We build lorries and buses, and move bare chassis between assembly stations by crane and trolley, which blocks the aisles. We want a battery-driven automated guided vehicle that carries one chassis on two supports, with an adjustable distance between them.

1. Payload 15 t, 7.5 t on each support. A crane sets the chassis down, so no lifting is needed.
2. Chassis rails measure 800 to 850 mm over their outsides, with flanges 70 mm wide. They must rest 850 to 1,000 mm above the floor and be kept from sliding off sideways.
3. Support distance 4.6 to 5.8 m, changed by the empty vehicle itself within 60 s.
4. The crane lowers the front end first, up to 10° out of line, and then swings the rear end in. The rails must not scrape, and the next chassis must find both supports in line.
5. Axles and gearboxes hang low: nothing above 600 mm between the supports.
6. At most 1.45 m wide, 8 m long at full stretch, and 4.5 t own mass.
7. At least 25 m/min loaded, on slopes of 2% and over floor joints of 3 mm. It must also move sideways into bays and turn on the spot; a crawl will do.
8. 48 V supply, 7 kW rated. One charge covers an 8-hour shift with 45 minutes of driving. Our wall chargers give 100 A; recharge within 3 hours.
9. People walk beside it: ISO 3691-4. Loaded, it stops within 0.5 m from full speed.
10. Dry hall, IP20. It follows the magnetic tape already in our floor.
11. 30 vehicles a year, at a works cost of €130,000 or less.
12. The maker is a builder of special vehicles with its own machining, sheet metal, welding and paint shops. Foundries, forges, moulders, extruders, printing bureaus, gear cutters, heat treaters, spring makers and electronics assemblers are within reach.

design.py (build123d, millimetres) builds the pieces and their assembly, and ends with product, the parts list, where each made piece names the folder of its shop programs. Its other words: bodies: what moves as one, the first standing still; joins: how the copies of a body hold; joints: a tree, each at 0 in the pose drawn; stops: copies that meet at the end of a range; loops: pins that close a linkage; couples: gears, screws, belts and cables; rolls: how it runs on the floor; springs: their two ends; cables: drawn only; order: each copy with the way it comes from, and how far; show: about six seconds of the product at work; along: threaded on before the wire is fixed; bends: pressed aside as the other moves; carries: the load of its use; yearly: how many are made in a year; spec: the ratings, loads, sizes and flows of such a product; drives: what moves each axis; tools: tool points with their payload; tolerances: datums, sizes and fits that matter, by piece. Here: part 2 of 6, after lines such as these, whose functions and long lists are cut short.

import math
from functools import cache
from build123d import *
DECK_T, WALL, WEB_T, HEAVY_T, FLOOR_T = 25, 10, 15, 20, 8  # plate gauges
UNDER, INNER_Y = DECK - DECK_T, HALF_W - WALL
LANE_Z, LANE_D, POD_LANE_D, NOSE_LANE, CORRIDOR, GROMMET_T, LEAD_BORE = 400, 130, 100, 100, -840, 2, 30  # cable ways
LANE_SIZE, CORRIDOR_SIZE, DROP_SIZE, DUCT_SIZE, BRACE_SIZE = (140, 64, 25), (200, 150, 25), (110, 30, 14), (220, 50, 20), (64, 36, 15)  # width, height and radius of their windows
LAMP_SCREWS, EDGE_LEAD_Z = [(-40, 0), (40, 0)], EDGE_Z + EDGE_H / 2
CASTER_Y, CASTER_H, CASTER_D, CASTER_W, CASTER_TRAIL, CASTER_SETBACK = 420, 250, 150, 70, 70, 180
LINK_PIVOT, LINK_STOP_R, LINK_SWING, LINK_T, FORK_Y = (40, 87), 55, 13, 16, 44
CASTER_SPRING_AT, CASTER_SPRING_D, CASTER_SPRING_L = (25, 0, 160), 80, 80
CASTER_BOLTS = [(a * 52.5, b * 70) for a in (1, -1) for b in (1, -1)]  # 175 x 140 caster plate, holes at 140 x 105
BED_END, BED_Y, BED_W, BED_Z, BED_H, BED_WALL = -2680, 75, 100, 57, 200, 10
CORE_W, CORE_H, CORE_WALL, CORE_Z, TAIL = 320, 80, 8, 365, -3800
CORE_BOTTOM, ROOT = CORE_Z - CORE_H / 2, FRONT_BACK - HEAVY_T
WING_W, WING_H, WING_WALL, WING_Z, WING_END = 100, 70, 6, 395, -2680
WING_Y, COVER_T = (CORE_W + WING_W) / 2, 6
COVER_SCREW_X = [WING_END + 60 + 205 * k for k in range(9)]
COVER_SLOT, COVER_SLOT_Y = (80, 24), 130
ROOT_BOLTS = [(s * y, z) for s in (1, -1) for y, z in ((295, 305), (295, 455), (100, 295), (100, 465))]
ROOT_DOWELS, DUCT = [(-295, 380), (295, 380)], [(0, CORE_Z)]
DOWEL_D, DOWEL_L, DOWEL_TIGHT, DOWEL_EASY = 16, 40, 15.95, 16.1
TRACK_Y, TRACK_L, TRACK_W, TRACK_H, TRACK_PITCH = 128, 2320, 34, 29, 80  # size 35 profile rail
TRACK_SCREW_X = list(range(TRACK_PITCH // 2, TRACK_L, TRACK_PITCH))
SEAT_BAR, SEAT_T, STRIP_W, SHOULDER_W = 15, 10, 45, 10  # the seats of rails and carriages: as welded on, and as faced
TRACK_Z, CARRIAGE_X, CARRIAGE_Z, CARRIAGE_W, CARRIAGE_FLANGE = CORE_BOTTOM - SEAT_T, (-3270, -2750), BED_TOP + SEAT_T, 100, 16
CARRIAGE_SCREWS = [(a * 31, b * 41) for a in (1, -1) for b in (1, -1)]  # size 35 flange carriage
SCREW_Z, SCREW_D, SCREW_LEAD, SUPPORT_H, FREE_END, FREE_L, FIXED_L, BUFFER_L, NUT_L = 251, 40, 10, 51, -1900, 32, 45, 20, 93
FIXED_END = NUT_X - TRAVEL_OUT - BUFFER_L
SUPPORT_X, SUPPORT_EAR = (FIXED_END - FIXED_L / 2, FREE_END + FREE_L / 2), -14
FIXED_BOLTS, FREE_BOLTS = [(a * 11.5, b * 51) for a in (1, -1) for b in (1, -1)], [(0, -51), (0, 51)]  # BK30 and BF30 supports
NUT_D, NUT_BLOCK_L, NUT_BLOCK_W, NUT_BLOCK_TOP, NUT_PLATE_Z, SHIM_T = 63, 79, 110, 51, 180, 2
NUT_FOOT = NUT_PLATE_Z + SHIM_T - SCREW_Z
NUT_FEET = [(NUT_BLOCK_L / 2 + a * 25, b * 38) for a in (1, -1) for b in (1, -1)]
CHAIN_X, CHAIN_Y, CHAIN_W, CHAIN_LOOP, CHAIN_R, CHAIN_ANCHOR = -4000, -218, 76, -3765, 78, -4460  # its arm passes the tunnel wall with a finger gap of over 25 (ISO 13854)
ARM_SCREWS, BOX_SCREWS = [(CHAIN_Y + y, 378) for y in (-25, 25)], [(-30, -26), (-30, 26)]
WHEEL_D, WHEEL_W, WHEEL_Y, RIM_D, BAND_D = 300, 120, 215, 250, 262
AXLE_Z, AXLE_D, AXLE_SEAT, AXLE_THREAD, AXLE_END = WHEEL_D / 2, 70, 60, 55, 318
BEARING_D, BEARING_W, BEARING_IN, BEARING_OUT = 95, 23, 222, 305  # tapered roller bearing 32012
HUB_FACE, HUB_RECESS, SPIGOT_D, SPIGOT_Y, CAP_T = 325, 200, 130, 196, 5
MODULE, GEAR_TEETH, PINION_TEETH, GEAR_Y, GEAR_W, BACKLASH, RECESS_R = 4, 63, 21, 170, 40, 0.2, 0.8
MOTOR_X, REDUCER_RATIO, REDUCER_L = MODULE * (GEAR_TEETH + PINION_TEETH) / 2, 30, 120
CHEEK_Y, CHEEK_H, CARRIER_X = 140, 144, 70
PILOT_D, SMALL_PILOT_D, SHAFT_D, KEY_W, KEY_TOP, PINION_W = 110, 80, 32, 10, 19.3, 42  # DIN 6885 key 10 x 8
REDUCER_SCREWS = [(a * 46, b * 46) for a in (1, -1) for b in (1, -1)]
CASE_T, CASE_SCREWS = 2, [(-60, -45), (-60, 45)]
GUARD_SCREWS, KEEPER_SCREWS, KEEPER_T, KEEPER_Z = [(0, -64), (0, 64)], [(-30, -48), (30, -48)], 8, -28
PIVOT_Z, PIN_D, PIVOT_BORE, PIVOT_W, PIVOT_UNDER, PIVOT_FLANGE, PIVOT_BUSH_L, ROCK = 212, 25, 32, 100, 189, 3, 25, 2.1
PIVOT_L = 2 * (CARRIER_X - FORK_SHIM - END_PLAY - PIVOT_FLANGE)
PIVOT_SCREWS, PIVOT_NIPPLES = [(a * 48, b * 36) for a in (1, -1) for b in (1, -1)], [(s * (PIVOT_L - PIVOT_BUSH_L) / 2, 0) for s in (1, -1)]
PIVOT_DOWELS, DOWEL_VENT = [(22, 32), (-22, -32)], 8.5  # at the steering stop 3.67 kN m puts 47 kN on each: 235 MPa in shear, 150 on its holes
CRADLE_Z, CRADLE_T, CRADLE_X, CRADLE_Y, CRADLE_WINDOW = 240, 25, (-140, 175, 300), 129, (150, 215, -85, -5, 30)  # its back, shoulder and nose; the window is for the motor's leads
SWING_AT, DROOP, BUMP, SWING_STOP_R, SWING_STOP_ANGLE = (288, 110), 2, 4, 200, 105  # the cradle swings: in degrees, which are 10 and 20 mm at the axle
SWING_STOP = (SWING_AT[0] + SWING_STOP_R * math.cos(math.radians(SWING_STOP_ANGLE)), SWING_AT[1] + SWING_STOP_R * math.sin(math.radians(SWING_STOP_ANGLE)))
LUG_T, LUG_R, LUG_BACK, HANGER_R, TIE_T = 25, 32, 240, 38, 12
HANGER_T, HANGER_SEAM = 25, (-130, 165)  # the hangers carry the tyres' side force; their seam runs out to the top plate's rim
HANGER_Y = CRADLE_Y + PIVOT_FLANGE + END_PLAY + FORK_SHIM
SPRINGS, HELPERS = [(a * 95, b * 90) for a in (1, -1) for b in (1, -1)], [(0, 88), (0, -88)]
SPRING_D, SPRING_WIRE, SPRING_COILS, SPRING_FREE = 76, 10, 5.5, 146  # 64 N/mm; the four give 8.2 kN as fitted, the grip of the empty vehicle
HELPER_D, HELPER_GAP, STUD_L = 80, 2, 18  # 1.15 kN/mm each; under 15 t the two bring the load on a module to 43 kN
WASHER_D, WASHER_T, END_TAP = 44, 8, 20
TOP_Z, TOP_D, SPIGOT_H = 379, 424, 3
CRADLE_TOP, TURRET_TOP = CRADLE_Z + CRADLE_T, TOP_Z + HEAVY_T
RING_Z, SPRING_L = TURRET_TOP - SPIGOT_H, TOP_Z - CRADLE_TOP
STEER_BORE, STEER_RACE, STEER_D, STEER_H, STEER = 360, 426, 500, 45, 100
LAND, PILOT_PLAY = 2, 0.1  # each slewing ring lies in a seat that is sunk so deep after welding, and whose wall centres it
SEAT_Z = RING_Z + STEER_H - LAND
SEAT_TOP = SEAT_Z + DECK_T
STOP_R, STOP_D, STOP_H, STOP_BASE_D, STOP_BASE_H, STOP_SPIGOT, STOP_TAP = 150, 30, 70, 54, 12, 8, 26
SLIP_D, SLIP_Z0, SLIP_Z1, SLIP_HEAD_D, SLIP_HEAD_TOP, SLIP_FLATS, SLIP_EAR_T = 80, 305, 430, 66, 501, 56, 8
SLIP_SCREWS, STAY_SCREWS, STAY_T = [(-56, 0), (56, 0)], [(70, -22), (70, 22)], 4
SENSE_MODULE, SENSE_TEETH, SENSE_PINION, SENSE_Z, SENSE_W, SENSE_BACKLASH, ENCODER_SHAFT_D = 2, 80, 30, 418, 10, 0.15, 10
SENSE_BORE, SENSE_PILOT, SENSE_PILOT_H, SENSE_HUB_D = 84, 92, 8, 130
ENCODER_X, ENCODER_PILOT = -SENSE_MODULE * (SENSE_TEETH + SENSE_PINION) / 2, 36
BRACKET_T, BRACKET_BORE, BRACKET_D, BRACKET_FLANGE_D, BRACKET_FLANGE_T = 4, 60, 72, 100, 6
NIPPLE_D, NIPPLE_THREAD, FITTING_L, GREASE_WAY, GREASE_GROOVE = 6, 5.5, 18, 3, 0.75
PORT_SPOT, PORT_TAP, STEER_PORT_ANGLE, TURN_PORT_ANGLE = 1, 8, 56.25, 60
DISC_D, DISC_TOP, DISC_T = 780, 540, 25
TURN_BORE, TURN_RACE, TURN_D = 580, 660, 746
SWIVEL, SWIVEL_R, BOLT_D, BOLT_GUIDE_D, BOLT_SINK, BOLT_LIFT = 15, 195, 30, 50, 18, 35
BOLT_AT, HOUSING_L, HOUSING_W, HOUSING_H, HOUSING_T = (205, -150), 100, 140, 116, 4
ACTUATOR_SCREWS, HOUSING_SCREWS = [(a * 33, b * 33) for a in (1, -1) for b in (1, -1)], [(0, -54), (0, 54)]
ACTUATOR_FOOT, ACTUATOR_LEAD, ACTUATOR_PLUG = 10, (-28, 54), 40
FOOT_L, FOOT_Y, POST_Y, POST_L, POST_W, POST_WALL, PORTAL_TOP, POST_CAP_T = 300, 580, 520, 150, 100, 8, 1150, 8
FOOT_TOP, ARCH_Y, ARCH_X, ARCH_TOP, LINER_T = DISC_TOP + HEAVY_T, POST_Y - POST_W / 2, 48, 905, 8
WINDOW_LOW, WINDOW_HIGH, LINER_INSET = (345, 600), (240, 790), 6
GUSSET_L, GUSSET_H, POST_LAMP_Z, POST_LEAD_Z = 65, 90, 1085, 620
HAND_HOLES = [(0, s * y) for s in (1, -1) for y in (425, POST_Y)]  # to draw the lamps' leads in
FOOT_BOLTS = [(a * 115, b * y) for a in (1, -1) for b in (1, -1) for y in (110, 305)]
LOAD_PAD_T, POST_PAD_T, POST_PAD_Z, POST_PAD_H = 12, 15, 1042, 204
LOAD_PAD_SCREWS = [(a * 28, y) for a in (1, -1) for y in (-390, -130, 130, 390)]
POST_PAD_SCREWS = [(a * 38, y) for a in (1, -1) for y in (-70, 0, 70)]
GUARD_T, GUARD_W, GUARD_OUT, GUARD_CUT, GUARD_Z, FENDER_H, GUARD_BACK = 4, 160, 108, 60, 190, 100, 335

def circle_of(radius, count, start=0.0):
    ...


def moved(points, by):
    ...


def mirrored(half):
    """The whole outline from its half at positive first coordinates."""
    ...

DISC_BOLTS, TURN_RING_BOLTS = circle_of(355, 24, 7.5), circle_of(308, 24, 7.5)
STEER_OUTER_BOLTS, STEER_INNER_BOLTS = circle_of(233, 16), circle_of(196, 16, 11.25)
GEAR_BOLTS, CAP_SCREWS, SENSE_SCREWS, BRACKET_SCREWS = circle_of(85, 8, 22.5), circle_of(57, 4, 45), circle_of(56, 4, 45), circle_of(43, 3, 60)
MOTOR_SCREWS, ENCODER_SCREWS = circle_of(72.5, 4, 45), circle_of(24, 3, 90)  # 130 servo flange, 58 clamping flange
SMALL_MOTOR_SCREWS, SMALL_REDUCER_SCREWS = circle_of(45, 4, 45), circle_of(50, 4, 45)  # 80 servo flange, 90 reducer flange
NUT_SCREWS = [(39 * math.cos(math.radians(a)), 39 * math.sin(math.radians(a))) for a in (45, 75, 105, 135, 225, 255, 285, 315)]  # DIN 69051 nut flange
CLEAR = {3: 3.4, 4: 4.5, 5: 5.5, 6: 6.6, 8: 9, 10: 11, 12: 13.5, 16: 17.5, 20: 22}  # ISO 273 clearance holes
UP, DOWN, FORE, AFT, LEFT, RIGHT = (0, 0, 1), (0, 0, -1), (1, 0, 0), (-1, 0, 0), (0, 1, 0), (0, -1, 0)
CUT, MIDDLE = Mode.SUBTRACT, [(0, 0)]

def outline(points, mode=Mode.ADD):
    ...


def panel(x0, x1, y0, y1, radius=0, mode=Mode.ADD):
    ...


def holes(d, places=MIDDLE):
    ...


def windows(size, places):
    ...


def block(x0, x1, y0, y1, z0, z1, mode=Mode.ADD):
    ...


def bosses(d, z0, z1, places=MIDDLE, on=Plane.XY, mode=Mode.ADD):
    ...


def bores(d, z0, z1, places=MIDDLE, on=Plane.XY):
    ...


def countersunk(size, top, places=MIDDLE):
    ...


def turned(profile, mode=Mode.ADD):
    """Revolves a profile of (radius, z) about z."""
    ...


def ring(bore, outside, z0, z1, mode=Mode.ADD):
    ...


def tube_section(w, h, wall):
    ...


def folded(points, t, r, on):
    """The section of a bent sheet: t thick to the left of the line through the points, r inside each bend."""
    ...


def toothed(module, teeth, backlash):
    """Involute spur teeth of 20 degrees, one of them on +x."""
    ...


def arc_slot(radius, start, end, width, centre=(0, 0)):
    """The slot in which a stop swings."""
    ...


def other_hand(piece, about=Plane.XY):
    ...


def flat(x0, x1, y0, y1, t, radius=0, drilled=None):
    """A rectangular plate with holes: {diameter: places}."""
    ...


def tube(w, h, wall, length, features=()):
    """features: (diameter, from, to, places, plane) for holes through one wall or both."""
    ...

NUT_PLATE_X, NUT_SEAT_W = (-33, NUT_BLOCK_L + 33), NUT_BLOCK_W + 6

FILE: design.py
def make_nut_plate():
    """Its seat is milled on the welded bed, with the carriages' pads."""
    with BuildPart() as plate:
        block(*NUT_PLATE_X, -BED_Y, BED_Y, 0, HEAVY_T)
        block(*NUT_PLATE_X, -NUT_SEAT_W / 2, NUT_SEAT_W / 2, HEAVY_T - LAND, HEAVY_T, CUT)
        bores(CLEAR[12], 0, HEAVY_T, NUT_FEET)
    return plate.part


def make_nut_shim():
    """Its gauge is picked to bring the nut in line with the screw."""
    return flat(0, NUT_BLOCK_L, -NUT_BLOCK_W / 2, NUT_BLOCK_W / 2, SHIM_T, 4, {CLEAR[12]: NUT_FEET})


def carriage_pad(shoulder):
    half = CARRIAGE_W / 2
    with BuildPart() as pad:
        block(-60, 60, -half - 3, half + (shoulder or 3), 0, SEAT_T)
        if shoulder:
            block(-60, 60, half, half + shoulder, 0, SEAT_BAR)
        bores(8, 0, SEAT_T, CARRIAGE_SCREWS)
    return pad.part


def make_carriage_pad():
    """The right carriages find their own place, on their rail."""
    return carriage_pad(0)


def make_datum_pad():
    """The left carriages lie against its shoulder."""
    return carriage_pad(SHOULDER_W)


def make_track_strip():
    """The rail's seat is z = SEAT_T, and its shoulder is toward +y."""
    back = TRACK_W / 2 + SHOULDER_W
    with BuildPart() as strip:
        block(0, TRACK_L, back - STRIP_W, back, 0, SEAT_T)
        block(0, TRACK_L, TRACK_W / 2, back, 0, SEAT_BAR)
        bores(8, 0, SEAT_T, [(x, 0) for x in TRACK_SCREW_X])
    return strip.part


def make_beam_core():
    reliefs = [(x, s * TRACK_Y) for s in (1, -1) for x in TRACK_SCREW_X]  # for the tap of the rails' seats
    key_ways = [(x + dx - TAIL, s * (TRACK_Y + dy)) for x in CARRIAGE_X for dx, dy in CARRIAGE_SCREWS if dy < 0 for s in (1, -1)]  # over the carriages' inner screws
    return tube(CORE_W, CORE_H, CORE_WALL, ROOT - TAIL, [(CLEAR[8], -CORE_H / 2, CORE_WALL - CORE_H / 2, reliefs), (18, -CORE_H / 2, CORE_H / 2, key_ways)])


def make_beam_wing():
    return tube(WING_W, WING_H, WING_WALL, ROOT - WING_END, [(6, WING_H / 2 - WING_WALL, WING_H / 2, [(x - WING_END, 0) for x in COVER_SCREW_X])])


def make_wing_cap():
    return flat(-WING_W / 2, WING_W / 2, -WING_H / 2, WING_H / 2, WING_WALL, 2 * WING_WALL)


def make_beam_cover():
    half = WING_Y + WING_W / 2 - 5
    with BuildPart() as cover:
        with BuildSketch():
            panel(WING_END, ROOT - 12, -half, half, 10)
            holes(CLEAR[6], [(x, s * WING_Y) for s in (1, -1) for x in COVER_SCREW_X])
            with Locations(*[((a + b) / 2, s * COVER_SLOT_Y) for s in (1, -1) for a, b in zip(COVER_SCREW_X, COVER_SCREW_X[1:])]):
                SlotOverall(*COVER_SLOT, mode=CUT)
        extrude(amount=COVER_T)
    return cover.part


def make_root_flange():
    with BuildPart() as flange:
        with BuildSketch():
            panel(-330, 330, 265, UNDER, 15)
            windows(DUCT_SIZE, DUCT)
            holes(CLEAR[20], ROOT_BOLTS)
            holes(DOWEL_EASY, ROOT_DOWELS)
        extrude(amount=HEAVY_T)
    return flange.part


REDUCER_LAND = (SMALL_PILOT_D - 6, 128)


def make_tail_plate():
    """Closes the beam, and carries the arm of the drag chain and the gear motor, whose seat and pilot are cut on the welded beam, from the supports' pads."""
    with BuildPart() as plate:
        with BuildSketch():
            panel(CHAIN_Y - CHAIN_W / 2 - 4, CORE_W / 2, CORE_BOTTOM, CORE_BOTTOM + CORE_H, 8)
            panel(-60, 60, SCREW_Z - 55, CORE_Z, 12)
            windows(DUCT_SIZE, DUCT)
            holes(SMALL_PILOT_D, [(0, SCREW_Z)])
            holes(CLEAR[6], moved(SMALL_REDUCER_SCREWS, (0, SCREW_Z)))
            holes(8, ARM_SCREWS)
        extrude(amount=HEAVY_T)
        bores(REDUCER_LAND[1], 0, LAND, [(0, SCREW_Z)])
    return plate.part


SUPPORT_PAD_T = CORE_BOTTOM - SCREW_Z - SUPPORT_H


def make_fixed_pad():
    """Takes the screw's thrust into the beam and its tail plate."""
    return flat(TAIL - SUPPORT_X[0], FIXED_L / 2, -74, 74, SUPPORT_PAD_T, drilled={12: FIXED_BOLTS})


def make_free_pad():
    return flat(-35, 35, -70, 70, SUPPORT_PAD_T, drilled={12: FREE_BOLTS})


def make_nut_block():
    """About the screw's axis, which is x."""
    with BuildPart() as housing:
        block(0, NUT_BLOCK_L, -NUT_BLOCK_W / 2, NUT_BLOCK_W / 2, NUT_FOOT, NUT_BLOCK_TOP)
        bores(NUT_D, 0, NUT_BLOCK_L, on=Plane.YZ)
        chamfer(housing.edges().filter_by(GeomType.CIRCLE).sort_by(Axis.X)[-1], 1)
        bores(8, NUT_BLOCK_L - 16, NUT_BLOCK_L, NUT_SCREWS, Plane.YZ)
        bores(12, NUT_FOOT, NUT_FOOT + 18, NUT_FEET)
    return housing.part


ARM_L = TAIL - HEAVY_T - CHAIN_X + 60


def make_chain_arm():
    """From the tail plate, which stands at x = 0."""
    with BuildPart() as arm:
        extrude(folded([(-ARM_L, 0), (0, 0), (0, CORE_H - 8)], GUARD_T, GUARD_T, Plane.XZ), CHAIN_W / 2, both=True)
        bores(CLEAR[6], 0, GUARD_T, moved(BOX_SCREWS, (60 - ARM_L, 0)))
        bores(CLEAR[8], -GUARD_T, 0, moved(ARM_SCREWS, (-CHAIN_Y, -CORE_BOTTOM)), Plane.YZ)
    return arm.part


# ---------------------------------------------------------------- turntable and portals

DISC_LAND = (TURN_RACE - 30, TURN_D + PILOT_PLAY)


def make_turntable_disc():
    with BuildPart() as disc:
        with BuildSketch():
            Circle(DISC_D / 2)
            holes(LEAD_BORE)
            holes(16, FOOT_BOLTS)
            holes(BOLT_GUIDE_D, [BOLT_AT])
            holes(12.5, moved([ACTUATOR_LEAD], BOLT_AT))
            holes(8, moved(ACTUATOR_SCREWS, BOLT_AT))
            holes(6, moved(HOUSING_SCREWS, BOLT_AT))
            holes(CLEAR[16], [(-SWIVEL_R, 0)])
        extrude(amount=DISC_T)
        countersunk(12, DISC_T, DISC_BOLTS)
        ring(*DISC_LAND, 0, LAND, CUT)
        bores(STOP_D, 0, STOP_SPIGOT + 0.5, [(-SWIVEL_R, 0)])
    return disc.part


def make_bolt_housing():
    return tube(HOUSING_L, HOUSING_W, HOUSING_T, HOUSING_H)


def make_bolt_lid():
    return flat(-HOUSING_L / 2, HOUSING_L / 2, -HOUSING_W / 2, HOUSING_W / 2, HOUSING_T, 2 * HOUSING_T, {CLEAR[6]: HOUSING_SCREWS})


def make_portal_foot():
    return flat(-FOOT_L / 2, FOOT_L / 2, -FOOT_Y, FOOT_Y, HEAVY_T, 15, {LEAD_BORE: MIDDLE, 60: HAND_HOLES, CLEAR[16]: FOOT_BOLTS})


POST_H = PORTAL_TOP - POST_CAP_T - FOOT_TOP


def make_left_post():
    """Upright from z = 0; its outer face is +y."""
    lamp = (0, POST_LAMP_Z - FOOT_TOP)
    wall_y, wall_x = (POST_W / 2 - POST_WALL, POST_W / 2), (POST_L / 2 - POST_WALL, POST_L / 2)
    outer = Plane((0, 0, 0), AFT, LEFT)
    with BuildPart() as post:
        with BuildSketch():
            tube_section(POST_L, POST_W, POST_WALL)
        extrude(amount=POST_H)
        bores(13, *wall_y, [lamp], outer)
        bores(5, *wall_y, moved(LAMP_SCREWS, lamp), outer)
        bores(13, *wall_x, [lamp], Plane.YZ)
        bores(5, *wall_x, moved([(y, x) for x, y in LAMP_SCREWS], lamp), Plane.YZ)
        bores(8, *wall_y, moved(POST_PAD_SCREWS, (0, POST_PAD_Z - FOOT_TOP)), Plane.XZ)
        bores(25, *wall_y, [(0, POST_LEAD_Z - FOOT_TOP)], Plane.XZ)  # lamp lead
    return post.part


def make_right_post():
    return other_hand(make_left_post(), Plane.XZ)


def make_post_cap():
    return flat(-POST_L / 2, POST_L / 2, -POST_W / 2, POST_W / 2, POST_CAP_T, 2 * POST_WALL)


def make_arch_cheek():
    with BuildPart() as cheek:
        with BuildSketch() as plan:
            panel(-ARCH_Y, ARCH_Y, FOOT_TOP, ARCH_TOP)
            outline(mirrored([WINDOW_LOW, WINDOW_HIGH]), CUT)
            fillet([v for v in plan.vertices() if abs(v.X) < ARCH_Y - 1], 15)
        extrude(amount=WALL)
    return cheek.part


def make_arch_liner():
    """Lines the window between the cheeks; the underside of its crown is z = 0."""
    low = (WINDOW_LOW[0] + LINER_INSET + 1, WINDOW_LOW[1] - WINDOW_HIGH[1] - LINER_INSET)
    high = (WINDOW_HIGH[0] + LINER_INSET / 2, 0)
    with BuildPart() as liner:
        extrude(folded([(-low[0], low[1]), (-high[0], 0), high, low], LINER_T, 20, Plane.YZ), ARCH_X, both=True)
    return liner.part


def make_arch_sill():
    return flat(-ARCH_X, ARCH_X, -WINDOW_LOW[0] - 10, WINDOW_LOW[0] + 10, LINER_T)


def make_arch_top():
    return flat(-POST_L / 2, POST_L / 2, -ARCH_Y, ARCH_Y, HEAVY_T, drilled={8: LOAD_PAD_SCREWS})


def make_gusset():
    with BuildPart() as gusset:
        with BuildSketch():
            outline([(12, 0), (GUSSET_L, 0), (GUSSET_L, 10), (10, GUSSET_H), (0, GUSSET_H), (0, 12)])
        extrude(amount=WALL)
    return gusset.part


def pad(length, width, t, screws):
    with BuildPart() as slab:
        with BuildSketch():
            RectangleRounded(length, width, 6)
        extrude(amount=t)
        countersunk(8, t, screws)
    return slab.part


def make_load_pad():
    return pad(POST_L, 2 * (ARCH_Y - POST_PAD_T - 1), LOAD_PAD_T, LOAD_PAD_SCREWS)


def make_post_pad():
    return pad(POST_L, POST_PAD_H, POST_PAD_T, POST_PAD_SCREWS)


# ---------------------------------------------------------------- drive module

def make_carrier_cheek():
    """About the axle, with the motor toward +x."""
    with BuildPart() as cheek:
        with BuildSketch():
            panel(-CARRIER_X - HEAVY_T - 10, MOTOR_X + CHEEK_H / 2, -CHEEK_H / 2, CHEEK_H / 2, 10)
            holes(AXLE_D)
            holes(PILOT_D, [(MOTOR_X, 0)])
            holes(CLEAR[8], moved(REDUCER_SCREWS, (MOTOR_X, 0)))
            holes(5, moved(GUARD_SCREWS, (MOTOR_X, 0)) + CASE_SCREWS)
            holes(8, KEEPER_SCREWS)
        extrude(amount=HEAVY_T)
    return cheek.part


def make_carrier_web():
    """Its top edge is the stop of the rocker."""
    return flat(-CHEEK_Y, CHEEK_Y, AXLE_Z - CHEEK_H / 2, CRADLE_Z - 5, HEAVY_T, drilled={PIN_D: [(0, PIVOT_Z)]})


AXLE_PROFILE = [  # one half, from its end inward
    (AXLE_THREAD / 2 - 1.5, AXLE_END), (AXLE_THREAD / 2, AXLE_END - 1.5), (AXLE_THREAD / 2, BEARING_OUT - 5),
    (AXLE_SEAT / 2 - 0.5, BEARING_OUT - 5), (AXLE_SEAT / 2, BEARING_OUT - 6), (AXLE_SEAT / 2, BEARING_IN),
    (AXLE_D / 2 - 1, BEARING_IN), (AXLE_D / 2 - 0.02, BEARING_IN - 3)]
KEEPER_SLOT = (CHEEK_Y - KEEPER_T - 0.5, CHEEK_Y + 0.5)


def make_axle():
    with BuildPart() as axle:
        turned([(0, AXLE_END), *AXLE_PROFILE, *[(r, -z) for r, z in reversed(AXLE_PROFILE)], (0, -AXLE_END)])
        for s in (1, -1):
            block(-AXLE_D / 2, AXLE_D / 2, -AXLE_D / 2, KEEPER_Z + 0.1, s * KEEPER_SLOT[0], s * KEEPER_SLOT[1], CUT)
    return axle.part


def make_axle_keeper():  # after DIN 15058
    return flat(-48, 48, KEEPER_Z - 36, KEEPER_Z, KEEPER_T, 3, {CLEAR[8]: KEEPER_SCREWS})


GEAR_FACE, LAND_D, CUP_SEAT = GEAR_Y + GEAR_W, 86, BEARING_D / 2 - 0.035
HUB_INNER = [(SPIGOT_D / 2 - 1, SPIGOT_Y + 1), (SPIGOT_D / 2 - 0.02, SPIGOT_Y + 2), (SPIGOT_D / 2 - 0.02, GEAR_FACE),
             (RIM_D / 2 - 15, GEAR_FACE), (RIM_D / 2 - 15, WHEEL_Y), (RIM_D / 2 - 1, WHEEL_Y), (RIM_D / 2, WHEEL_Y + 2)]
HUB_INNER_BORE = [(BEARING_D / 2 + 0.6, SPIGOT_Y + 1), (CUP_SEAT, SPIGOT_Y + 2.5), (CUP_SEAT, BEARING_IN + BEARING_W), (LAND_D / 2, BEARING_IN + BEARING_W)]
HUB_OUTER = [(RIM_D / 2 - 1, WHEEL_Y + WHEEL_W), (RIM_D / 2, WHEEL_Y + WHEEL_W - 2)]
HUB_OUTER_BORE = [(HUB_RECESS / 2 + 5, WHEEL_Y + WHEEL_W), (HUB_RECESS / 2, HUB_FACE), (BEARING_D / 2 + 0.6, HUB_FACE), (CUP_SEAT, HUB_FACE - 1.5),
                  (CUP_SEAT, BEARING_OUT - BEARING_W), (LAND_D / 2, BEARING_OUT - BEARING_W)]


def make_wheel_hub():
    """z runs outward along the axle, from its middle."""
    with BuildPart() as hub:
        turned(HUB_INNER + HUB_OUTER[::-1] + HUB_OUTER_BORE + HUB_INNER_BORE[::-1])
        bores(10, GEAR_FACE, GEAR_FACE + 20, GEAR_BOLTS)
        bores(6, HUB_FACE - 14, HUB_FACE, CAP_SCREWS)
    return hub.part


def make_hub_cap():
    with BuildPart() as cap:
        with BuildSketch():
            Circle(68)
            holes(CLEAR[6], CAP_SCREWS)
        extrude(amount=CAP_T)
    return cap.part


def recess(gear, d, mouth, floor):
    bores(d, mouth, floor)
    fillet([e for e in gear.edges(Select.LAST).filter_by(GeomType.CIRCLE) if abs(e.radius - d / 2) + abs(e.center().Z - floor) < 0.01], RECESS_R)


def make_wheel_gear():
    with BuildPart() as gear:
        with BuildSketch(Plane.XY.offset(GEAR_Y)):
            toothed(MODULE, GEAR_TEETH, BACKLASH)
        extrude(amount=GEAR_W)
        recess(gear, HUB_RECESS, GEAR_Y, SPIGOT_Y)
        bores(SPIGOT_D, SPIGOT_Y, GEAR_FACE)
        bores(CLEAR[10], SPIGOT_Y, GEAR_FACE, GEAR_BOLTS)
    return gear.part


def make_pinion():
    with BuildPart() as pinion:
        with BuildSketch():
            toothed(MODULE, PINION_TEETH, BACKLASH)
            holes(SHAFT_D)
            panel(0, KEY_TOP, -KEY_W / 2, KEY_W / 2, mode=CUT)
        extrude(amount=PINION_W)
        recess(pinion, WASHER_D + 2, PINION_W, PINION_W - WASHER_T)
    return pinion.part


HOOD_R, CASE_R = (MODULE * (teeth / 2 + 1) + 4 for teeth in (PINION_TEETH, GEAR_TEETH))
SEAL_T, SEAL_FOOT = 2, 8  # the seal fills the gap between gear case and tyre
CASE_H, CASE_MOUTH = WHEEL_Y - SEAL_T - CHEEK_Y - HEAVY_T, 23  # degrees open to each side of the pinion
FILLER_PILOT, FILLER_THREAD = 0.8 * NIPPLE_D, 2 * NIPPLE_D  # the nipple forms its own thread in the plastic
FILLER = Plane((-24, HOOD_R + FILLER_THREAD, CASE_H / 2), FORE, LEFT)


def make_gear_guard():
    """A hood round the pinion, with the filler of the gear case. It stands on the cheek, and its lid carries the seal across the band's mouth."""
    axle = [(-MOTOR_X, 0)]
    with BuildPart() as guard:
        with BuildSketch():
            Circle(HOOD_R + 3)
            panel(-42, 0, -HOOD_R - 3, HOOD_R + 3)
        extrude(amount=CASE_H)
        with BuildSketch():
            panel(-10, 10, -CHEEK_H / 2, CHEEK_H / 2, 6)
            holes(CLEAR[5], GUARD_SCREWS)
        extrude(amount=6)
        bosses(14, 1 - FILLER_THREAD, 0, on=FILLER)
        with BuildSketch():
            Circle(HOOD_R)
            panel(-60, 0, -HOOD_R, HOOD_R)
        extrude(amount=CASE_H - CASE_T, mode=CUT)
        block(-60, -42, -60, 60, 0, CASE_H, CUT)
        block(-60, -38, -60, 60, 0, 9, CUT)  # over the reducer's screws
        bores(2 * (CASE_R - SEAL_T), 0, CASE_H, axle)
        bores(FILLER_PILOT, -FILLER_THREAD, 0, on=FILLER)
    return guard.part


def make_gear_pan():
    """The back of the case round the wheel gear; the wheel closes its front."""
    with BuildPart() as back:
        with BuildSketch():
            Circle(CASE_R + CASE_T)
            panel(112, MOTOR_X, -54, 54, mode=CUT)
            holes(AXLE_D + 1)
            holes(CLEAR[5], CASE_SCREWS)
        extrude(amount=CASE_T)
    return back.part


def make_gear_band():
    with BuildPart() as band:
        with BuildSketch(Plane.XZ.rotated((0, 0, CASE_MOUTH))):
            panel(CASE_R, CASE_R + CASE_T, CASE_T, CASE_H)
        revolve(axis=Axis.Z, revolution_arc=360 - 2 * CASE_MOUTH)
    return band.part


def make_end_washer(d=WASHER_D):
    with BuildPart() as washer:
        bosses(d, 0, WASHER_T)
        countersunk(8, WASHER_T)
    return washer.part


def make_spring_seat():
    return make_end_washer(SPRING_D - 2 * SPRING_WIRE - 2)


PIN_L, RELIEF_D, RELIEF_W = 2 * (CARRIER_X + HEAVY_T), PIN_D - 0.6, 2
PIN_PROFILE = [(PIN_D / 2 - 1, 0.2), (PIN_D / 2 - 0.01, 2.2), (PIN_D / 2 - 0.01, PIN_L), (17, PIN_L), (17, PIN_L + 5), (16, PIN_L + 6)]


def make_rocker_pin():
    """Its journal is induction hardened and ground."""
    with BuildPart() as pin:
        turned([(0, 0.2), *PIN_PROFILE, (0, PIN_L + 6)])
        ring(RELIEF_D, PIN_D + 1, PIN_L - RELIEF_W, PIN_L, CUT)
        bores(8, 0, END_TAP)
    return pin.part


def make_pivot_block():
    with BuildPart() as pivot:
        block(-PIVOT_L / 2, PIVOT_L / 2, -PIVOT_W / 2, PIVOT_W / 2, PIVOT_UNDER, CRADLE_Z)
        bores(PIVOT_BORE, -PIVOT_L / 2, PIVOT_L / 2, [(0, PIVOT_Z)], Plane.YZ)
        bores(10, CRADLE_Z - 18, CRADLE_Z, PIVOT_SCREWS)
        bores(DOWEL_TIGHT, CRADLE_Z - DOWEL_L / 2, CRADLE_Z, PIVOT_DOWELS)
        bores(DOWEL_VENT, PIVOT_UNDER, CRADLE_Z, PIVOT_DOWELS)
        bores(NIPPLE_D, PIVOT_UNDER, PIVOT_Z, PIVOT_NIPPLES)
    return pivot.part


PIVOT_BUSH_PROFILE = [(PIVOT_BORE / 2 - 0.4, PIVOT_BUSH_L), (PIVOT_BORE / 2 + 0.02, PIVOT_BUSH_L - 1.5), (PIVOT_BORE / 2 + 0.02, 0), (20, 0), (20, -PIVOT_FLANGE)]

PIVOT_BUSH_BORE, BUSH_GROOVE = PIN_D + 0.06, ((PIVOT_BUSH_L - GREASE_WAY - 1) / 2, (PIVOT_BUSH_L + GREASE_WAY + 1) / 2)


def make_pivot_bush():
    """Grease runs round its outer groove to the hole, however it is pressed in, and round the inner one to the loaded side."""
    with BuildPart() as bush:
        turned([(PIVOT_BUSH_BORE / 2, PIVOT_BUSH_L), *PIVOT_BUSH_PROFILE, (PIVOT_BUSH_BORE / 2, -PIVOT_FLANGE)])
        ring(PIVOT_BORE - 2 * GREASE_GROOVE, PIVOT_BORE + 1, *BUSH_GROOVE, CUT)
        bores(PIN_D + 2 * GREASE_GROOVE, *BUSH_GROOVE)
        bores(GREASE_WAY, 0, PIVOT_BORE / 2, [(0, PIVOT_BUSH_L / 2)], Plane.XZ)
    return bush.part


def make_cradle():
    """With its two lugs it is the swing arm; pull and braking go through its pin, and nothing slides."""
    (back, shoulder, nose), neck = CRADLE_X, CRADLE_Y - LUG_T
    with BuildPart() as plate:
        with BuildSketch() as plan:
            panel(back, shoulder, -CRADLE_Y, CRADLE_Y)
            fillet(plan.vertices().group_by(Axis.X)[0], 30)
            panel(shoulder, nose, -neck, neck)
            panel(*CRADLE_WINDOW, CUT)
            holes(CLEAR[10], PIVOT_SCREWS)
            holes(DOWEL_D, PIVOT_DOWELS)
            holes(8, SPRINGS)
            holes(12, HELPERS)
        extrude(amount=CRADLE_T)
    return plate.part


LUG_PORT = Plane((SWING_AT[0], SWING_AT[1] - LUG_R, LUG_T / 2), FORE, RIGHT)


def make_cradle_lug():
    """Drawn in x and z. The ends of its slot stop the swing."""
    (x, z), (_, shoulder, nose), chin, top = SWING_AT, CRADLE_X, CRADLE_Z - 8, 335
    with BuildPart() as lug:
        with BuildSketch() as side:
            outline([(shoulder, chin), (LUG_BACK, chin), (LUG_BACK, z - LUG_R), (x + LUG_R, z - LUG_R), (x + LUG_R, z + LUG_R), (nose, CRADLE_TOP), (275, top), (200, top), (shoulder, CRADLE_TOP + 10)])
            fillet(side.vertices().group_by(Axis.Y)[0], LUG_R - 6)
            fillet([v for v in side.vertices() if abs(v.X - LUG_BACK) + abs(v.Y - chin) < 0.01], 8)
            holes(PIVOT_BORE, [SWING_AT])
            arc_slot(SWING_STOP_R, SWING_STOP_ANGLE - DROOP, SWING_STOP_ANGLE + BUMP, PIN_D + 0.6, SWING_AT)
        extrude(amount=LUG_T)
        bores(NIPPLE_D, -LUG_R, 0, on=LUG_PORT)
    return lug.part


def make_cradle_web():
    return flat(LUG_T - CRADLE_Y, CRADLE_Y - LUG_T, SWING_AT[1] + 40, CRADLE_Z, WEB_T)


def make_hanger():
    """Drawn in x and z; it reaches from the top plate over the gear motor down to the swing pin."""
    (x, z), (tail, rim) = SWING_AT, HANGER_SEAM
    back, front = x - HANGER_R + 4, x + HANGER_R + TIE_T
    with BuildPart() as hanger:
        with BuildSketch() as side:
            outline([(tail, TOP_Z), (tail, 345), (60, 322), (150, 262), (back, 240), (back, z - HANGER_R), (front, z - HANGER_R), (front, 295), (255, 350), (rim, TOP_Z)])
            fillet(side.vertices().group_by(Axis.Y)[0], 30)
            fillet([v for v in side.vertices() if abs(v.X - back) + abs(v.Y - 240) < 0.01], 12)
            holes(PIN_D, [SWING_AT, SWING_STOP])
        extrude(amount=HANGER_T)
    return hanger.part


def make_hanger_tie():
    """Lies between the hangers, and spaces them beside the pin while they are welded."""
    return flat(-HANGER_Y, HANGER_Y, SWING_AT[1], 285, TIE_T)


SWING_PIN_END = HANGER_Y + HANGER_T - 0.3
SWING_PIN_TIP = [(PIN_D / 2 - 1, SWING_PIN_END), (PIN_D / 2 - 0.01, SWING_PIN_END - 2)]


def make_swing_pin():
    """Induction hardened and ground. One is the arm's pivot, the other its stop; their end washers clamp them in the hangers."""
    with BuildPart() as pin:
        turned([(0, SWING_PIN_END), *SWING_PIN_TIP, *[(r, -z) for r, z in reversed(SWING_PIN_TIP)], (0, -SWING_PIN_END)])
        for s in (1, -1):
            bores(8, s * SWING_PIN_END, s * (SWING_PIN_END - END_TAP))
    return pin.part


def make_spring():
    with BuildPart() as spring:
        ring(SPRING_D - 2 * SPRING_WIRE, SPRING_D, 0, SPRING_L)
    return spring.part


TOP_LAND = (STEER_BORE - PILOT_PLAY, TOP_D + 10)


def make_top_plate():
    with BuildPart() as plate:
        with BuildSketch():
            Circle(TOP_D / 2)
            holes(SENSE_PILOT)
            holes(8, SPRINGS)
            holes(12, STEER_INNER_BOLTS)
            holes(6, SENSE_SCREWS + SLIP_SCREWS)
            holes(CLEAR[16], [(STOP_R, 0)])
        extrude(amount=HEAVY_T)
        ring(*TOP_LAND, HEAVY_T - SPIGOT_H, HEAVY_T, CUT)
        bores(STOP_D, HEAVY_T - STOP_SPIGOT - 0.5, HEAVY_T, [(STOP_R, 0)])
    return plate.part


STOP_PROFILE = [(STOP_D / 2 - 1, STOP_H), (STOP_D / 2, STOP_H - 1), (STOP_D / 2, STOP_BASE_H + 2), (STOP_D / 2 + 2, STOP_BASE_H), (STOP_BASE_D / 2, STOP_BASE_H)]
STOP_FOOT = [(STOP_D / 2 - 1, -STOP_SPIGOT), (STOP_D / 2 - 0.02, 1 - STOP_SPIGOT), (STOP_D / 2 - 0.02, 0), (STOP_BASE_D / 2, 0)]


def make_stop_post():
    """Ends the steering and the portal's swivel. Its spigot bears the 24 kN of two wheels at peak torque, which pry at its M16 screw with 47 kN."""
    with BuildPart() as post:
        turned([(0, STOP_H), *STOP_PROFILE, *STOP_FOOT[::-1], (0, -STOP_SPIGOT)])
        bores(16, -STOP_SPIGOT, STOP_TAP - STOP_SPIGOT)
    return post.part


SENSE_RISE, SENSE_COLLAR = SENSE_Z - TURRET_TOP, 26
SENSE_HUB = [(SENSE_PILOT / 2 - 0.6, -SENSE_PILOT_H), (SENSE_PILOT / 2 - 0.02, 1 - SENSE_PILOT_H), (SENSE_PILOT / 2 - 0.02, 0), (SENSE_HUB_D / 2, 0), (SENSE_HUB_D / 2, SENSE_RISE)]


def make_steering_gear():
    """Pilots centre it, both rings and the encoder: the centre distance holds to 0.16, and the backlash allows 0.4."""
    with BuildPart() as gear:
        turned([(0, -SENSE_PILOT_H), *SENSE_HUB, (0, SENSE_RISE)])
        with BuildSketch(Plane.XY.offset(SENSE_RISE)):
            toothed(SENSE_MODULE, SENSE_TEETH, SENSE_BACKLASH)
        extrude(amount=SENSE_W)
        bores(SENSE_BORE, -SENSE_PILOT_H, SENSE_RISE + SENSE_W)
        bores(CLEAR[6], 0, SENSE_RISE + SENSE_W, SENSE_SCREWS)
    return gear.part


def make_encoder_pinion():
    with BuildPart() as pinion:
        with BuildSketch():
            toothed(SENSE_MODULE, SENSE_PINION, SENSE_BACKLASH)
        extrude(amount=SENSE_W)
        bosses(SENSE_COLLAR, -SENSE_W, 0)
        bores(ENCODER_SHAFT_D, -SENSE_W, SENSE_W)
        bores(4, 0, SENSE_COLLAR / 2, [(0, -SENSE_W / 2)], Plane.XZ)
    return pinion.part


BRACKET_TOP = DECK_T + BRACKET_FLANGE_T
BRACKET_OUTSIDE = [(BRACKET_D / 2 - 1, -BRACKET_T), (BRACKET_D / 2 - 0.02, 1 - BRACKET_T), (BRACKET_D / 2 - 0.02, DECK_T), (BRACKET_FLANGE_D / 2, DECK_T), (BRACKET_FLANGE_D / 2, BRACKET_TOP)]
BRACKET_INSIDE = [(BRACKET_BORE / 2, BRACKET_TOP), (BRACKET_BORE / 2, 0), (ENCODER_PILOT / 2, 0), (ENCODER_PILOT / 2, -BRACKET_T)]


def make_encoder_bracket():
    """A cup that goes into the seat from above, with encoder and pinion on it; its floor is z = 0."""
    with BuildPart() as cup:
        turned(BRACKET_OUTSIDE + BRACKET_INSIDE)
        bores(CLEAR[4], -BRACKET_T, 0, ENCODER_SCREWS)
        bores(CLEAR[6], DECK_T, BRACKET_TOP, BRACKET_SCREWS)
    return cup.part


def make_slip_ring_stay():
    """A fork that keeps the slip ring's head from turning."""
    with BuildPart() as fork:
        with BuildSketch():
            panel(-15, 85, -42, 42, 6)
            panel(-30, SLIP_HEAD_D / 2 + 3, -SLIP_FLATS / 2 - 0.3, SLIP_FLATS / 2 + 0.3, 3, CUT)
            holes(CLEAR[6], STAY_SCREWS)
        extrude(amount=STAY_T)
    return fork.part


# ---------------------------------------------------------------- bought parts, to catalogue sizes

SOCKET_HEADS = {3: 5.5, 4: 7, 5: 8.5, 6: 10, 8: 13, 10: 16, 12: 18, 16: 24, 20: 30}
BUTTON_HEADS = {4: (7.6, 2.2), 5: (9.5, 2.75), 6: (10.5, 3.3), 8: (14, 4.4)}
KEYS = {3: 2.5, 4: 3, 5: 4, 6: 5, 8: 6, 10: 8, 12: 10, 16: 14, 20: 17}


def screw_sizes(name):
    standard, size = name.split(" M")
    return (standard, *map(int, size.split("x")))


@cache
def make_screw(name):
    standard, d, length = screw_sizes(name)
    lead = min(0.12 * d, 0.6)
    shank = [(0, -length), (d / 2 - lead, -length), (d / 2, lead - length)]
    with BuildPart() as screw:
        if standard == "ISO4762":
            r = SOCKET_HEADS[d] / 2
            turned(shank + [(d / 2, 0), (r, 0), (r, 0.9 * d), (r - 0.09 * d, d), (0, d)])
            top, key, deep = d, KEYS[d], 0.55 * d
        elif standard == "ISO7380":
            across_head, top = BUTTON_HEADS[d]
            r = across_head / 2
            turned(shank + [(d / 2, 0), (r, 0), (r, 0.15 * top), (0.82 * r, 0.6 * top), (0.45 * r, top), (0, top)])
            key, deep = 0.6 * d, 0.6 * top
        elif standard == "ISO10642":
            turned(shank + [(d / 2, -0.62 * d), (1.12 * d, 0), (0, 0)])
            top, key, deep = 0, 0.62 * d, 0.44 * d
        elif standard == "ISO4026":
            turned(shank + [(d / 2, 0), (0, 0)])
            top, key, deep = 0, d / 2, d / 2
        else:
            turned(shank + [(d / 2, 0), (0, 0)])
            top, key, deep = 0, 1.5 * d, -0.625 * d
        with BuildSketch(Plane.XY.offset(top)):
            RegularPolygon(key / 2, 6, major_radius=False)
        extrude(amount=-deep, mode=CUT if deep > 0 else Mode.ADD)
    return screw.part


def make_dowel(d, length):
    with BuildPart() as dowel:
        turned([(0, 0), (0.4 * d, 0), (d / 2, 0.1 * d), (d / 2, length - 0.1 * d), (0.4 * d, length), (0, length)])
    return dowel.part


def make_sleeve(bore, outside, length):
    with BuildPart() as sleeve:
        ring(bore, outside, 0, length)
    return sleeve.part


def make_grommet(w, h, radius, length):
    """A strip laid round a cable window of that size."""
    with BuildPart() as strip:
        with BuildSketch():
            RectangleRounded(w, h, radius)
            windows((w - 2 * GROMMET_T, h - 2 * GROMMET_T, radius - GROMMET_T), MIDDLE)
        extrude(amount=length)
    return strip.part


def make_round_grommet(d, length):
    return make_sleeve(d - 2 * GROMMET_T, d, length)


def make_hex_nut(d, across_flats, height):
    with BuildPart() as nut:
        with BuildSketch():
            RegularPolygon(across_flats / 2, 6, major_radius=False)
            holes(d)
        extrude(amount=height)
    return nut.part


def grease_stud(across_flats, height, thread=NIPPLE_THREAD):
    """Thread and hexagon of a nipple or fitting, which seats on z = 0."""
    with BuildSketch() as hexagon:
        RegularPolygon(across_flats / 2, 6, major_radius=False)
    extrude(hexagon.sketch, height)
    bosses(NIPPLE_D, -thread, 0)


def make_nipple(thread=NIPPLE_THREAD):
    with BuildPart() as nipple:
        grease_stud(7, 3, thread)
        turned([(0, 3), (2.8, 3), (2.2, 5.5), (3.25, 7), (3.25, 8), (2.2, 10), (0, 10)])
        bores(2, -thread, 9)
    return nipple.part


def make_line_fitting():
    with BuildPart() as fitting:
        grease_stud(10, FITTING_L - 4)
        bosses(9, 0, FITTING_L)
        bores(GREASE_WAY, -NIPPLE_THREAD, FITTING_L)
    return fitting.part


def make_case_seal():
    """Its foot sticks inside the gear band, whose edge is z = 0; its lip wipes the tyre's side next to the steel band."""
    with BuildPart() as seal:
        ring(2 * (CASE_R - SEAL_T), 2 * (CASE_R + CASE_T), 0, SEAL_T)
        with BuildSketch(Plane.XZ.rotated((0, 0, CASE_MOUTH + 1))):
            panel(CASE_R - SEAL_T, CASE_R, -SEAL_FOOT, 0)
        revolve(axis=Axis.Z, revolution_arc=358 - 2 * CASE_MOUTH)
    return seal.part


def make_tyre():
    with BuildPart() as tyre:
        turned([(BAND_D / 2, 0), (WHEEL_D / 2 - 6, 0), (WHEEL_D / 2, 6), (WHEEL_D / 2, WHEEL_W - 6), (WHEEL_D / 2 - 6, WHEEL_W), (BAND_D / 2, WHEEL_W)])
    return tyre.part


def make_bearing_cone():
    """With its rollers; its back face is z = 0."""
    with BuildPart() as cone:
        turned([(AXLE_SEAT / 2, 0), (38, 0), (43.9, 5.5), (39.9, BEARING_W - 1), (AXLE_SEAT / 2, BEARING_W - 1)])
    return cone.part


def make_bearing_cup():
    with BuildPart() as cup:
        turned([(43.95, 5.5), (BEARING_D / 2, 5.5), (BEARING_D / 2, BEARING_W), (39.95, BEARING_W), (39.95, BEARING_W - 1)])
    return cup.part


def make_locknut():
    with BuildPart() as nut:
        ring(AXLE_THREAD, 75, 0, 11)
        with PolarLocations(37.5, 4):
            Box(6, 7, 22, mode=CUT)
    return nut.part


def race(bore, outside, z0, z1, inner, middle):
    if inner:
        r = outside / 2
        turned([(bore / 2, z0), (r, z0), (r, middle - 6), (r + 6, middle), (r, middle + 6), (r, z1), (bore / 2, z1)])
    else:
        r = bore / 2
        turned([(outside / 2, z0), (r, z0), (r, middle - 6), (r + 6, middle), (r, middle + 6), (r, z1), (outside / 2, z1)])


def radial(radius, angle, z, way):
    """A plane on a ring's wall that looks outward (1) or inward (-1)."""
    (x, y), = circle_of(1, 1, angle)
    return Plane((radius * x, radius * y, z), UP, (way * x, way * y, 0))


def grease_port(port, depth):
    """Spot face, thread and the way to the balls."""
    bores(14, 0, 2 * PORT_SPOT, on=port)
    bores(NIPPLE_D, -PORT_TAP, 0, on=port)
    bores(GREASE_WAY, -depth, 0, on=port)


RING_TOP = RING_Z + STEER_H
STEER_PORT = radial(STEER_D / 2 - PORT_SPOT, STEER_PORT_ANGLE, (RING_Z + RING_TOP) / 2, 1)


def make_steering_inner_ring():
    with BuildPart() as inner:
        race(STEER_BORE, STEER_RACE - 0.2, RING_Z, RING_TOP - 7, True, (RING_Z + RING_TOP) / 2)
        bores(CLEAR[12], RING_Z, RING_TOP, STEER_INNER_BOLTS)
        bores(20, RING_Z + 25, RING_TOP, STEER_INNER_BOLTS)
    return inner.part


def make_steering_outer_ring():
    with BuildPart() as outer:
        race(STEER_RACE, STEER_D, RING_Z + 7, RING_TOP, False, (RING_Z + RING_TOP) / 2)
        bores(12, RING_Z, RING_TOP, STEER_OUTER_BOLTS)
        grease_port(STEER_PORT, (STEER_D - STEER_RACE) / 2)
    return outer.part


DISC_Z = DISC_TOP - DISC_T
TURN_Z, TURN_TOP = SEAT_TOP - LAND, DISC_Z + LAND
TURN_PORT = radial(TURN_BORE / 2 + PORT_SPOT, TURN_PORT_ANGLE, (TURN_Z + TURN_TOP) / 2, -1)


def make_portal_inner_ring():
    with BuildPart() as inner:
        race(TURN_BORE, TURN_RACE - 0.2, TURN_Z, TURN_TOP - 8, True, (TURN_Z + TURN_TOP) / 2)
        bores(CLEAR[16], TURN_Z, TURN_TOP, TURN_RING_BOLTS)
        bores(26, TURN_Z + 30, TURN_TOP, TURN_RING_BOLTS)
        grease_port(TURN_PORT, (TURN_RACE - TURN_BORE) / 2 + 6)
    return inner.part


def make_portal_outer_ring():
    with BuildPart() as outer:
        race(TURN_RACE, TURN_D, TURN_Z + 8, TURN_TOP, False, (TURN_Z + TURN_TOP) / 2)
        bores(12, TURN_Z, TURN_TOP, DISC_BOLTS)
    return outer.part


def make_slip_ring_body():
    with BuildPart() as body:
        bosses(SLIP_D, SLIP_Z0, SLIP_Z1)
        with BuildSketch(Plane.XY.offset(TOP_Z)):
            SlotOverall(2 * SLIP_SCREWS[1][0] + 20, 30)
            holes(CLEAR[6], SLIP_SCREWS)
        extrude(amount=-SLIP_EAR_T)
        bores(40.1, SLIP_Z1 - 60, SLIP_Z1)
        bores(50.1, SLIP_Z1 - 60, SLIP_Z1 - 20)
    return body.part


def make_slip_ring_head():
    with BuildPart() as head:
        turned([(0, SLIP_Z1 - 59.95), (25, SLIP_Z1 - 59.95), (25, SLIP_Z1 - 20.05), (20, SLIP_Z1 - 20.05), (20, SEAT_Z), (SLIP_HEAD_D / 2, SEAT_Z), (SLIP_HEAD_D / 2, SLIP_HEAD_TOP), (0, SLIP_HEAD_TOP)])
        for s in (1, -1):
            block(-SLIP_HEAD_D, SLIP_HEAD_D, s * SLIP_FLATS / 2, s * SLIP_HEAD_D, SEAT_Z, SLIP_HEAD_TOP, CUT)
    return head.part


def make_helper_spring():
    top = SPRING_L - HELPER_GAP
    with BuildPart() as spring:
        turned([(0, -STUD_L), (6, -STUD_L), (6, 0), (HELPER_D / 2, 0), (HELPER_D / 2, top), (10, top), (10, 12), (0, 12)])
        fillet(spring.edges().group_by(Axis.Z)[-1].sort_by(SortBy.RADIUS)[-1], 6)
    return spring.part


def motor_case(side, length, pilot, shaft, screws, size, sockets):
    """Flange on z = 0, shaft toward +z; brake and encoder are under the round cover."""
    cut = side * 0.32
    with BuildPart() as case:
        with BuildSketch():
            RectangleRounded(side, side, 6)
            holes(CLEAR[size], screws)
        extrude(amount=-12)
        with BuildSketch() as body:
            Rectangle(side, side)
            chamfer(body.vertices(), cut)
        extrude(amount=45 - length)
        bosses(side * 0.85, -length, 45 - length)
        bosses(pilot - 0.04, 0, 4)
        bores(shaft + 0.1, -length + 20, 4)
        bores(side / 2 + 1, 59 - length, -29)
        for d, x, z in sockets:
            block(x - d / 2, x + d / 2, side / 2 - 10, side / 2 + SOCKET_H, z - d / 2, z + d / 2)
    return case.part


SOCKET_H = 18
WHEEL_MOTOR_SOCKETS, LENGTH_MOTOR_SOCKETS = [(24, -12, -50), (16, -12, -85)], [(20, 0, -50), (14, 0, -85)]


def make_wheel_motor():
    return motor_case(130, 178, PILOT_D, 22, MOTOR_SCREWS, 8, WHEEL_MOTOR_SOCKETS)


def make_length_motor():
    return motor_case(80, 150, 70, 19, SMALL_MOTOR_SCREWS, 6, LENGTH_MOTOR_SOCKETS)


def make_rotor(side, length, d, out):
    with BuildPart() as shaft:
        turned([(0, 20.1 - length), (d / 2, 20.1 - length), (d / 2, out - 1), (d / 2 - 1, out), (0, out)])
        bosses(side / 2, 60 - length, -30)
    return shaft.part


COLLAR_D, CLAMP_X, CLAMP_SEAT = 54, 18, 6


def clamp_slit(z0, z1, screw_z):
    """Slit and screw seat of a clamping hub on the z axis."""
    block(0, COLLAR_D, -0.75, 0.75, z0, z1, CUT)
    for d, y0, y1 in ((5, -COLLAR_D, 0), (CLEAR[5], 0, CLAMP_SEAT), (9, CLAMP_SEAT, COLLAR_D)):
        bores(d, -y1, -y0, [(CLAMP_X, screw_z)], Plane.XZ)


def reducer_case(side, length, pilot, screws, size, motor_side, motor_pilot, motor_screws):
    """Output flange on z = 0, motor flange on z = -length."""
    with BuildPart() as case:
        with BuildSketch():
            RectangleRounded(side, side, 6)
        extrude(amount=-20)
        bosses(side - 3, -length, 0)
        with BuildSketch(Plane.XY.offset(-length)):
            RectangleRounded(motor_side, motor_side, 6)
        extrude(amount=24)
        bosses(pilot - 0.04, 0, 8)
        bores(motor_pilot, -length, 5 - length)
        bores(40.1, -length, 8)
        bores(COLLAR_D + 2, -length, 26 - length)
        bores(side * 0.6 + 1, -39.9, -24)
        bores(10, -side, 0, [(CLAMP_X, 16 - length)], Plane.XZ)  # for the key of the clamp screw
        bores(size, -16, 0, screws)
        bores(size, -length, 16 - length, motor_screws)
    return case.part


SMALL_REDUCER_L, SMALL_RATIO = 90, 10
PINION_Z = GEAR_FACE - PINION_W - CHEEK_Y
OUTPUT_END = PINION_Z + PINION_W - WASHER_T - 0.5


def make_wheel_reducer():
    return reducer_case(115, REDUCER_L, PILOT_D, REDUCER_SCREWS, 8, 130, PILOT_D, MOTOR_SCREWS)


def make_length_reducer():
    return reducer_case(90, SMALL_REDUCER_L, SMALL_PILOT_D, SMALL_REDUCER_SCREWS, 6, 80, 70, SMALL_MOTOR_SCREWS)


def make_reducer_input(length, bore):
    with BuildPart() as hub:
        ring(bore, 40, 8 - length, -40)
        ring(bore, COLLAR_D, 8 - length, 24 - length)
        clamp_slit(8 - length, 45 - length, 16 - length)
    return hub.part


def make_wheel_reducer_output():
    end = OUTPUT_END
    with BuildPart() as shaft:
        turned([(0, -39.8), (20, -39.8), (20, PINION_Z), (SHAFT_D / 2 - 0.01, PINION_Z), (SHAFT_D / 2 - 0.01, end - 1), (SHAFT_D / 2 - 1, end), (0, end)])
        bosses(68, -39.8, -24.1)
        block(0, KEY_TOP - 0.3, 0.02 - KEY_W / 2, KEY_W / 2 - 0.02, PINION_Z + 1, end - 2)
        bores(8, end - END_TAP, end)
    return shaft.part


def make_length_reducer_output():
    with BuildPart() as shaft:
        turned([(0, -39.8), (20, -39.8), (20, 10), (11, 10), (11, 54), (10, 55), (0, 55)])
        bosses(47, -39.8, -24.1)
    return shaft.part


COUPLING_X, COUPLING_L = TAIL + 10, 66
COUPLING_CLAMPS = (11, COUPLING_L - 11)


def make_coupling():
    with BuildPart() as coupling:
        ring(22, 55, 0, COUPLING_L)
        bores(25, COUPLING_L / 2 - 4, COUPLING_L)
        for z, end in zip(COUPLING_CLAMPS, (0, COUPLING_L)):
            clamp_slit(end, (end + 9 * COUPLING_L / 2) / 10, z)
    return coupling.part


def make_ball_screw():
    """z is the vehicle's x."""
    drive_end = COUPLING_X + COUPLING_L / 2 + 2
    with BuildPart() as screw:
        turned([(0, drive_end), (12.5, drive_end), (12.5, FIXED_END - FIXED_L - 15), (15, FIXED_END - FIXED_L - 15), (15, FIXED_END), (SCREW_D / 2, FIXED_END),
                (SCREW_D / 2, FREE_END), (15, FREE_END), (15, FREE_END + FREE_L - 4), (0, FREE_END + FREE_L - 4)])
    return screw.part


def make_ball_nut():
    with BuildPart() as nut:
        ring(SCREW_D + 0.1, NUT_D - 0.04, 0, NUT_L)
        ring(SCREW_D + 0.1, 93, NUT_BLOCK_L, NUT_L)
        for s in (1, -1):
            block(s * 35, s * 50, -50, 50, NUT_BLOCK_L, NUT_L, CUT)
        bores(CLEAR[8], NUT_BLOCK_L, NUT_L, NUT_SCREWS)
    return nut.part


def make_screw_support(length, bolts):
    """About the screw's axis, which is x; it hangs from its foot."""
    with BuildPart() as support:
        block(-length / 2, length / 2, -64, 64, SUPPORT_EAR, SUPPORT_H)
        block(-length / 2, length / 2, -38, 38, -38, 0)
        bores(30.04, -length / 2, length / 2, on=Plane.YZ)
        bores(14, SUPPORT_EAR, SUPPORT_H, bolts)
    return support.part


def make_track():
    """Profile rail, hanging from z = 0."""
    half = TRACK_W / 2
    with BuildPart() as track:
        with BuildSketch(Plane.YZ):
            outline(mirrored([(half, 0), (half, -9), (half - 4, -13), (half - 4, -17), (half, -21), (half, -TRACK_H)]))
        extrude(amount=TRACK_L)
        bores(CLEAR[8], -TRACK_H, 0, [(x, 0) for x in TRACK_SCREW_X])
        bores(14, -TRACK_H, -17, [(x, 0) for x in TRACK_SCREW_X])
    return track.part


def make_carriage():
    half, top = TRACK_W / 2 + 0.05, TRACK_Z - CARRIAGE_Z
    with BuildPart() as carriage:
        block(-42, 42, -CARRIAGE_W / 2, CARRIAGE_W / 2, 0, CARRIAGE_FLANGE)
        block(-56, 56, -33, 33, 0, top - 7.5)
        with BuildSketch(Plane.YZ):
            outline(mirrored([(half, top), (half, top - 9), (half - 4, top - 13), (half - 4, top - 17), (half, top - 21), (half, top - TRACK_H - 0.05)]))
        extrude(amount=56, both=True, mode=CUT)
        bores(CLEAR[8], 0, CARRIAGE_FLANGE, CARRIAGE_SCREWS)
    return carriage.part


def make_caster_plate():
    with BuildPart() as plate:
        with BuildSketch(Plane.XY.offset(CASTER_H)):
            RectangleRounded(140, 175, 12)
            holes(CLEAR[12], CASTER_BOLTS)
        extrude(amount=-12)
        bosses(120, CASTER_H - 26, CASTER_H)
        bores(40.1, CASTER_H - 26, CASTER_H - 12)
        bores(60.1, CASTER_H - 14, CASTER_H - 4)
    return plate.part


LINK_STOP, CASTER_AXLE, CASTER_OUT = (LINK_PIVOT[0] + LINK_STOP_R, LINK_PIVOT[1]), (-CASTER_TRAIL, CASTER_D / 2), LINK_T / 2 + CASTER_W


def make_caster_fork():
    head, (x, _, z) = CASTER_H - 26.05, CASTER_SPRING_AT
    wall = x + CASTER_SPRING_L
    with BuildPart() as fork:
        with BuildSketch(Plane.XZ) as side:
            panel(12, wall + 12, LINK_PIVOT[1] - 25, head - 4)
            fillet(side.vertices().group_by(Axis.Y)[0], 20)
        extrude(amount=FORK_Y + 10, both=True)
        block(0, wall, -FORK_Y, FORK_Y, 0, head - 16, CUT)
        block(0, wall + 12, -FORK_Y, FORK_Y, 0, z - CASTER_SPRING_D / 2, CUT)
        for d, at in ((25, LINK_PIVOT), (16, LINK_STOP)):
            bosses(d, -FORK_Y, FORK_Y, [at], Plane.XZ)
        turned([(0, head - 16), (60, head - 16), (60, head), (20, head), (20, CASTER_H - 13.95), (30, CASTER_H - 13.95), (30, CASTER_H - 4.05), (0, CASTER_H - 4.05)])
    return fork.part
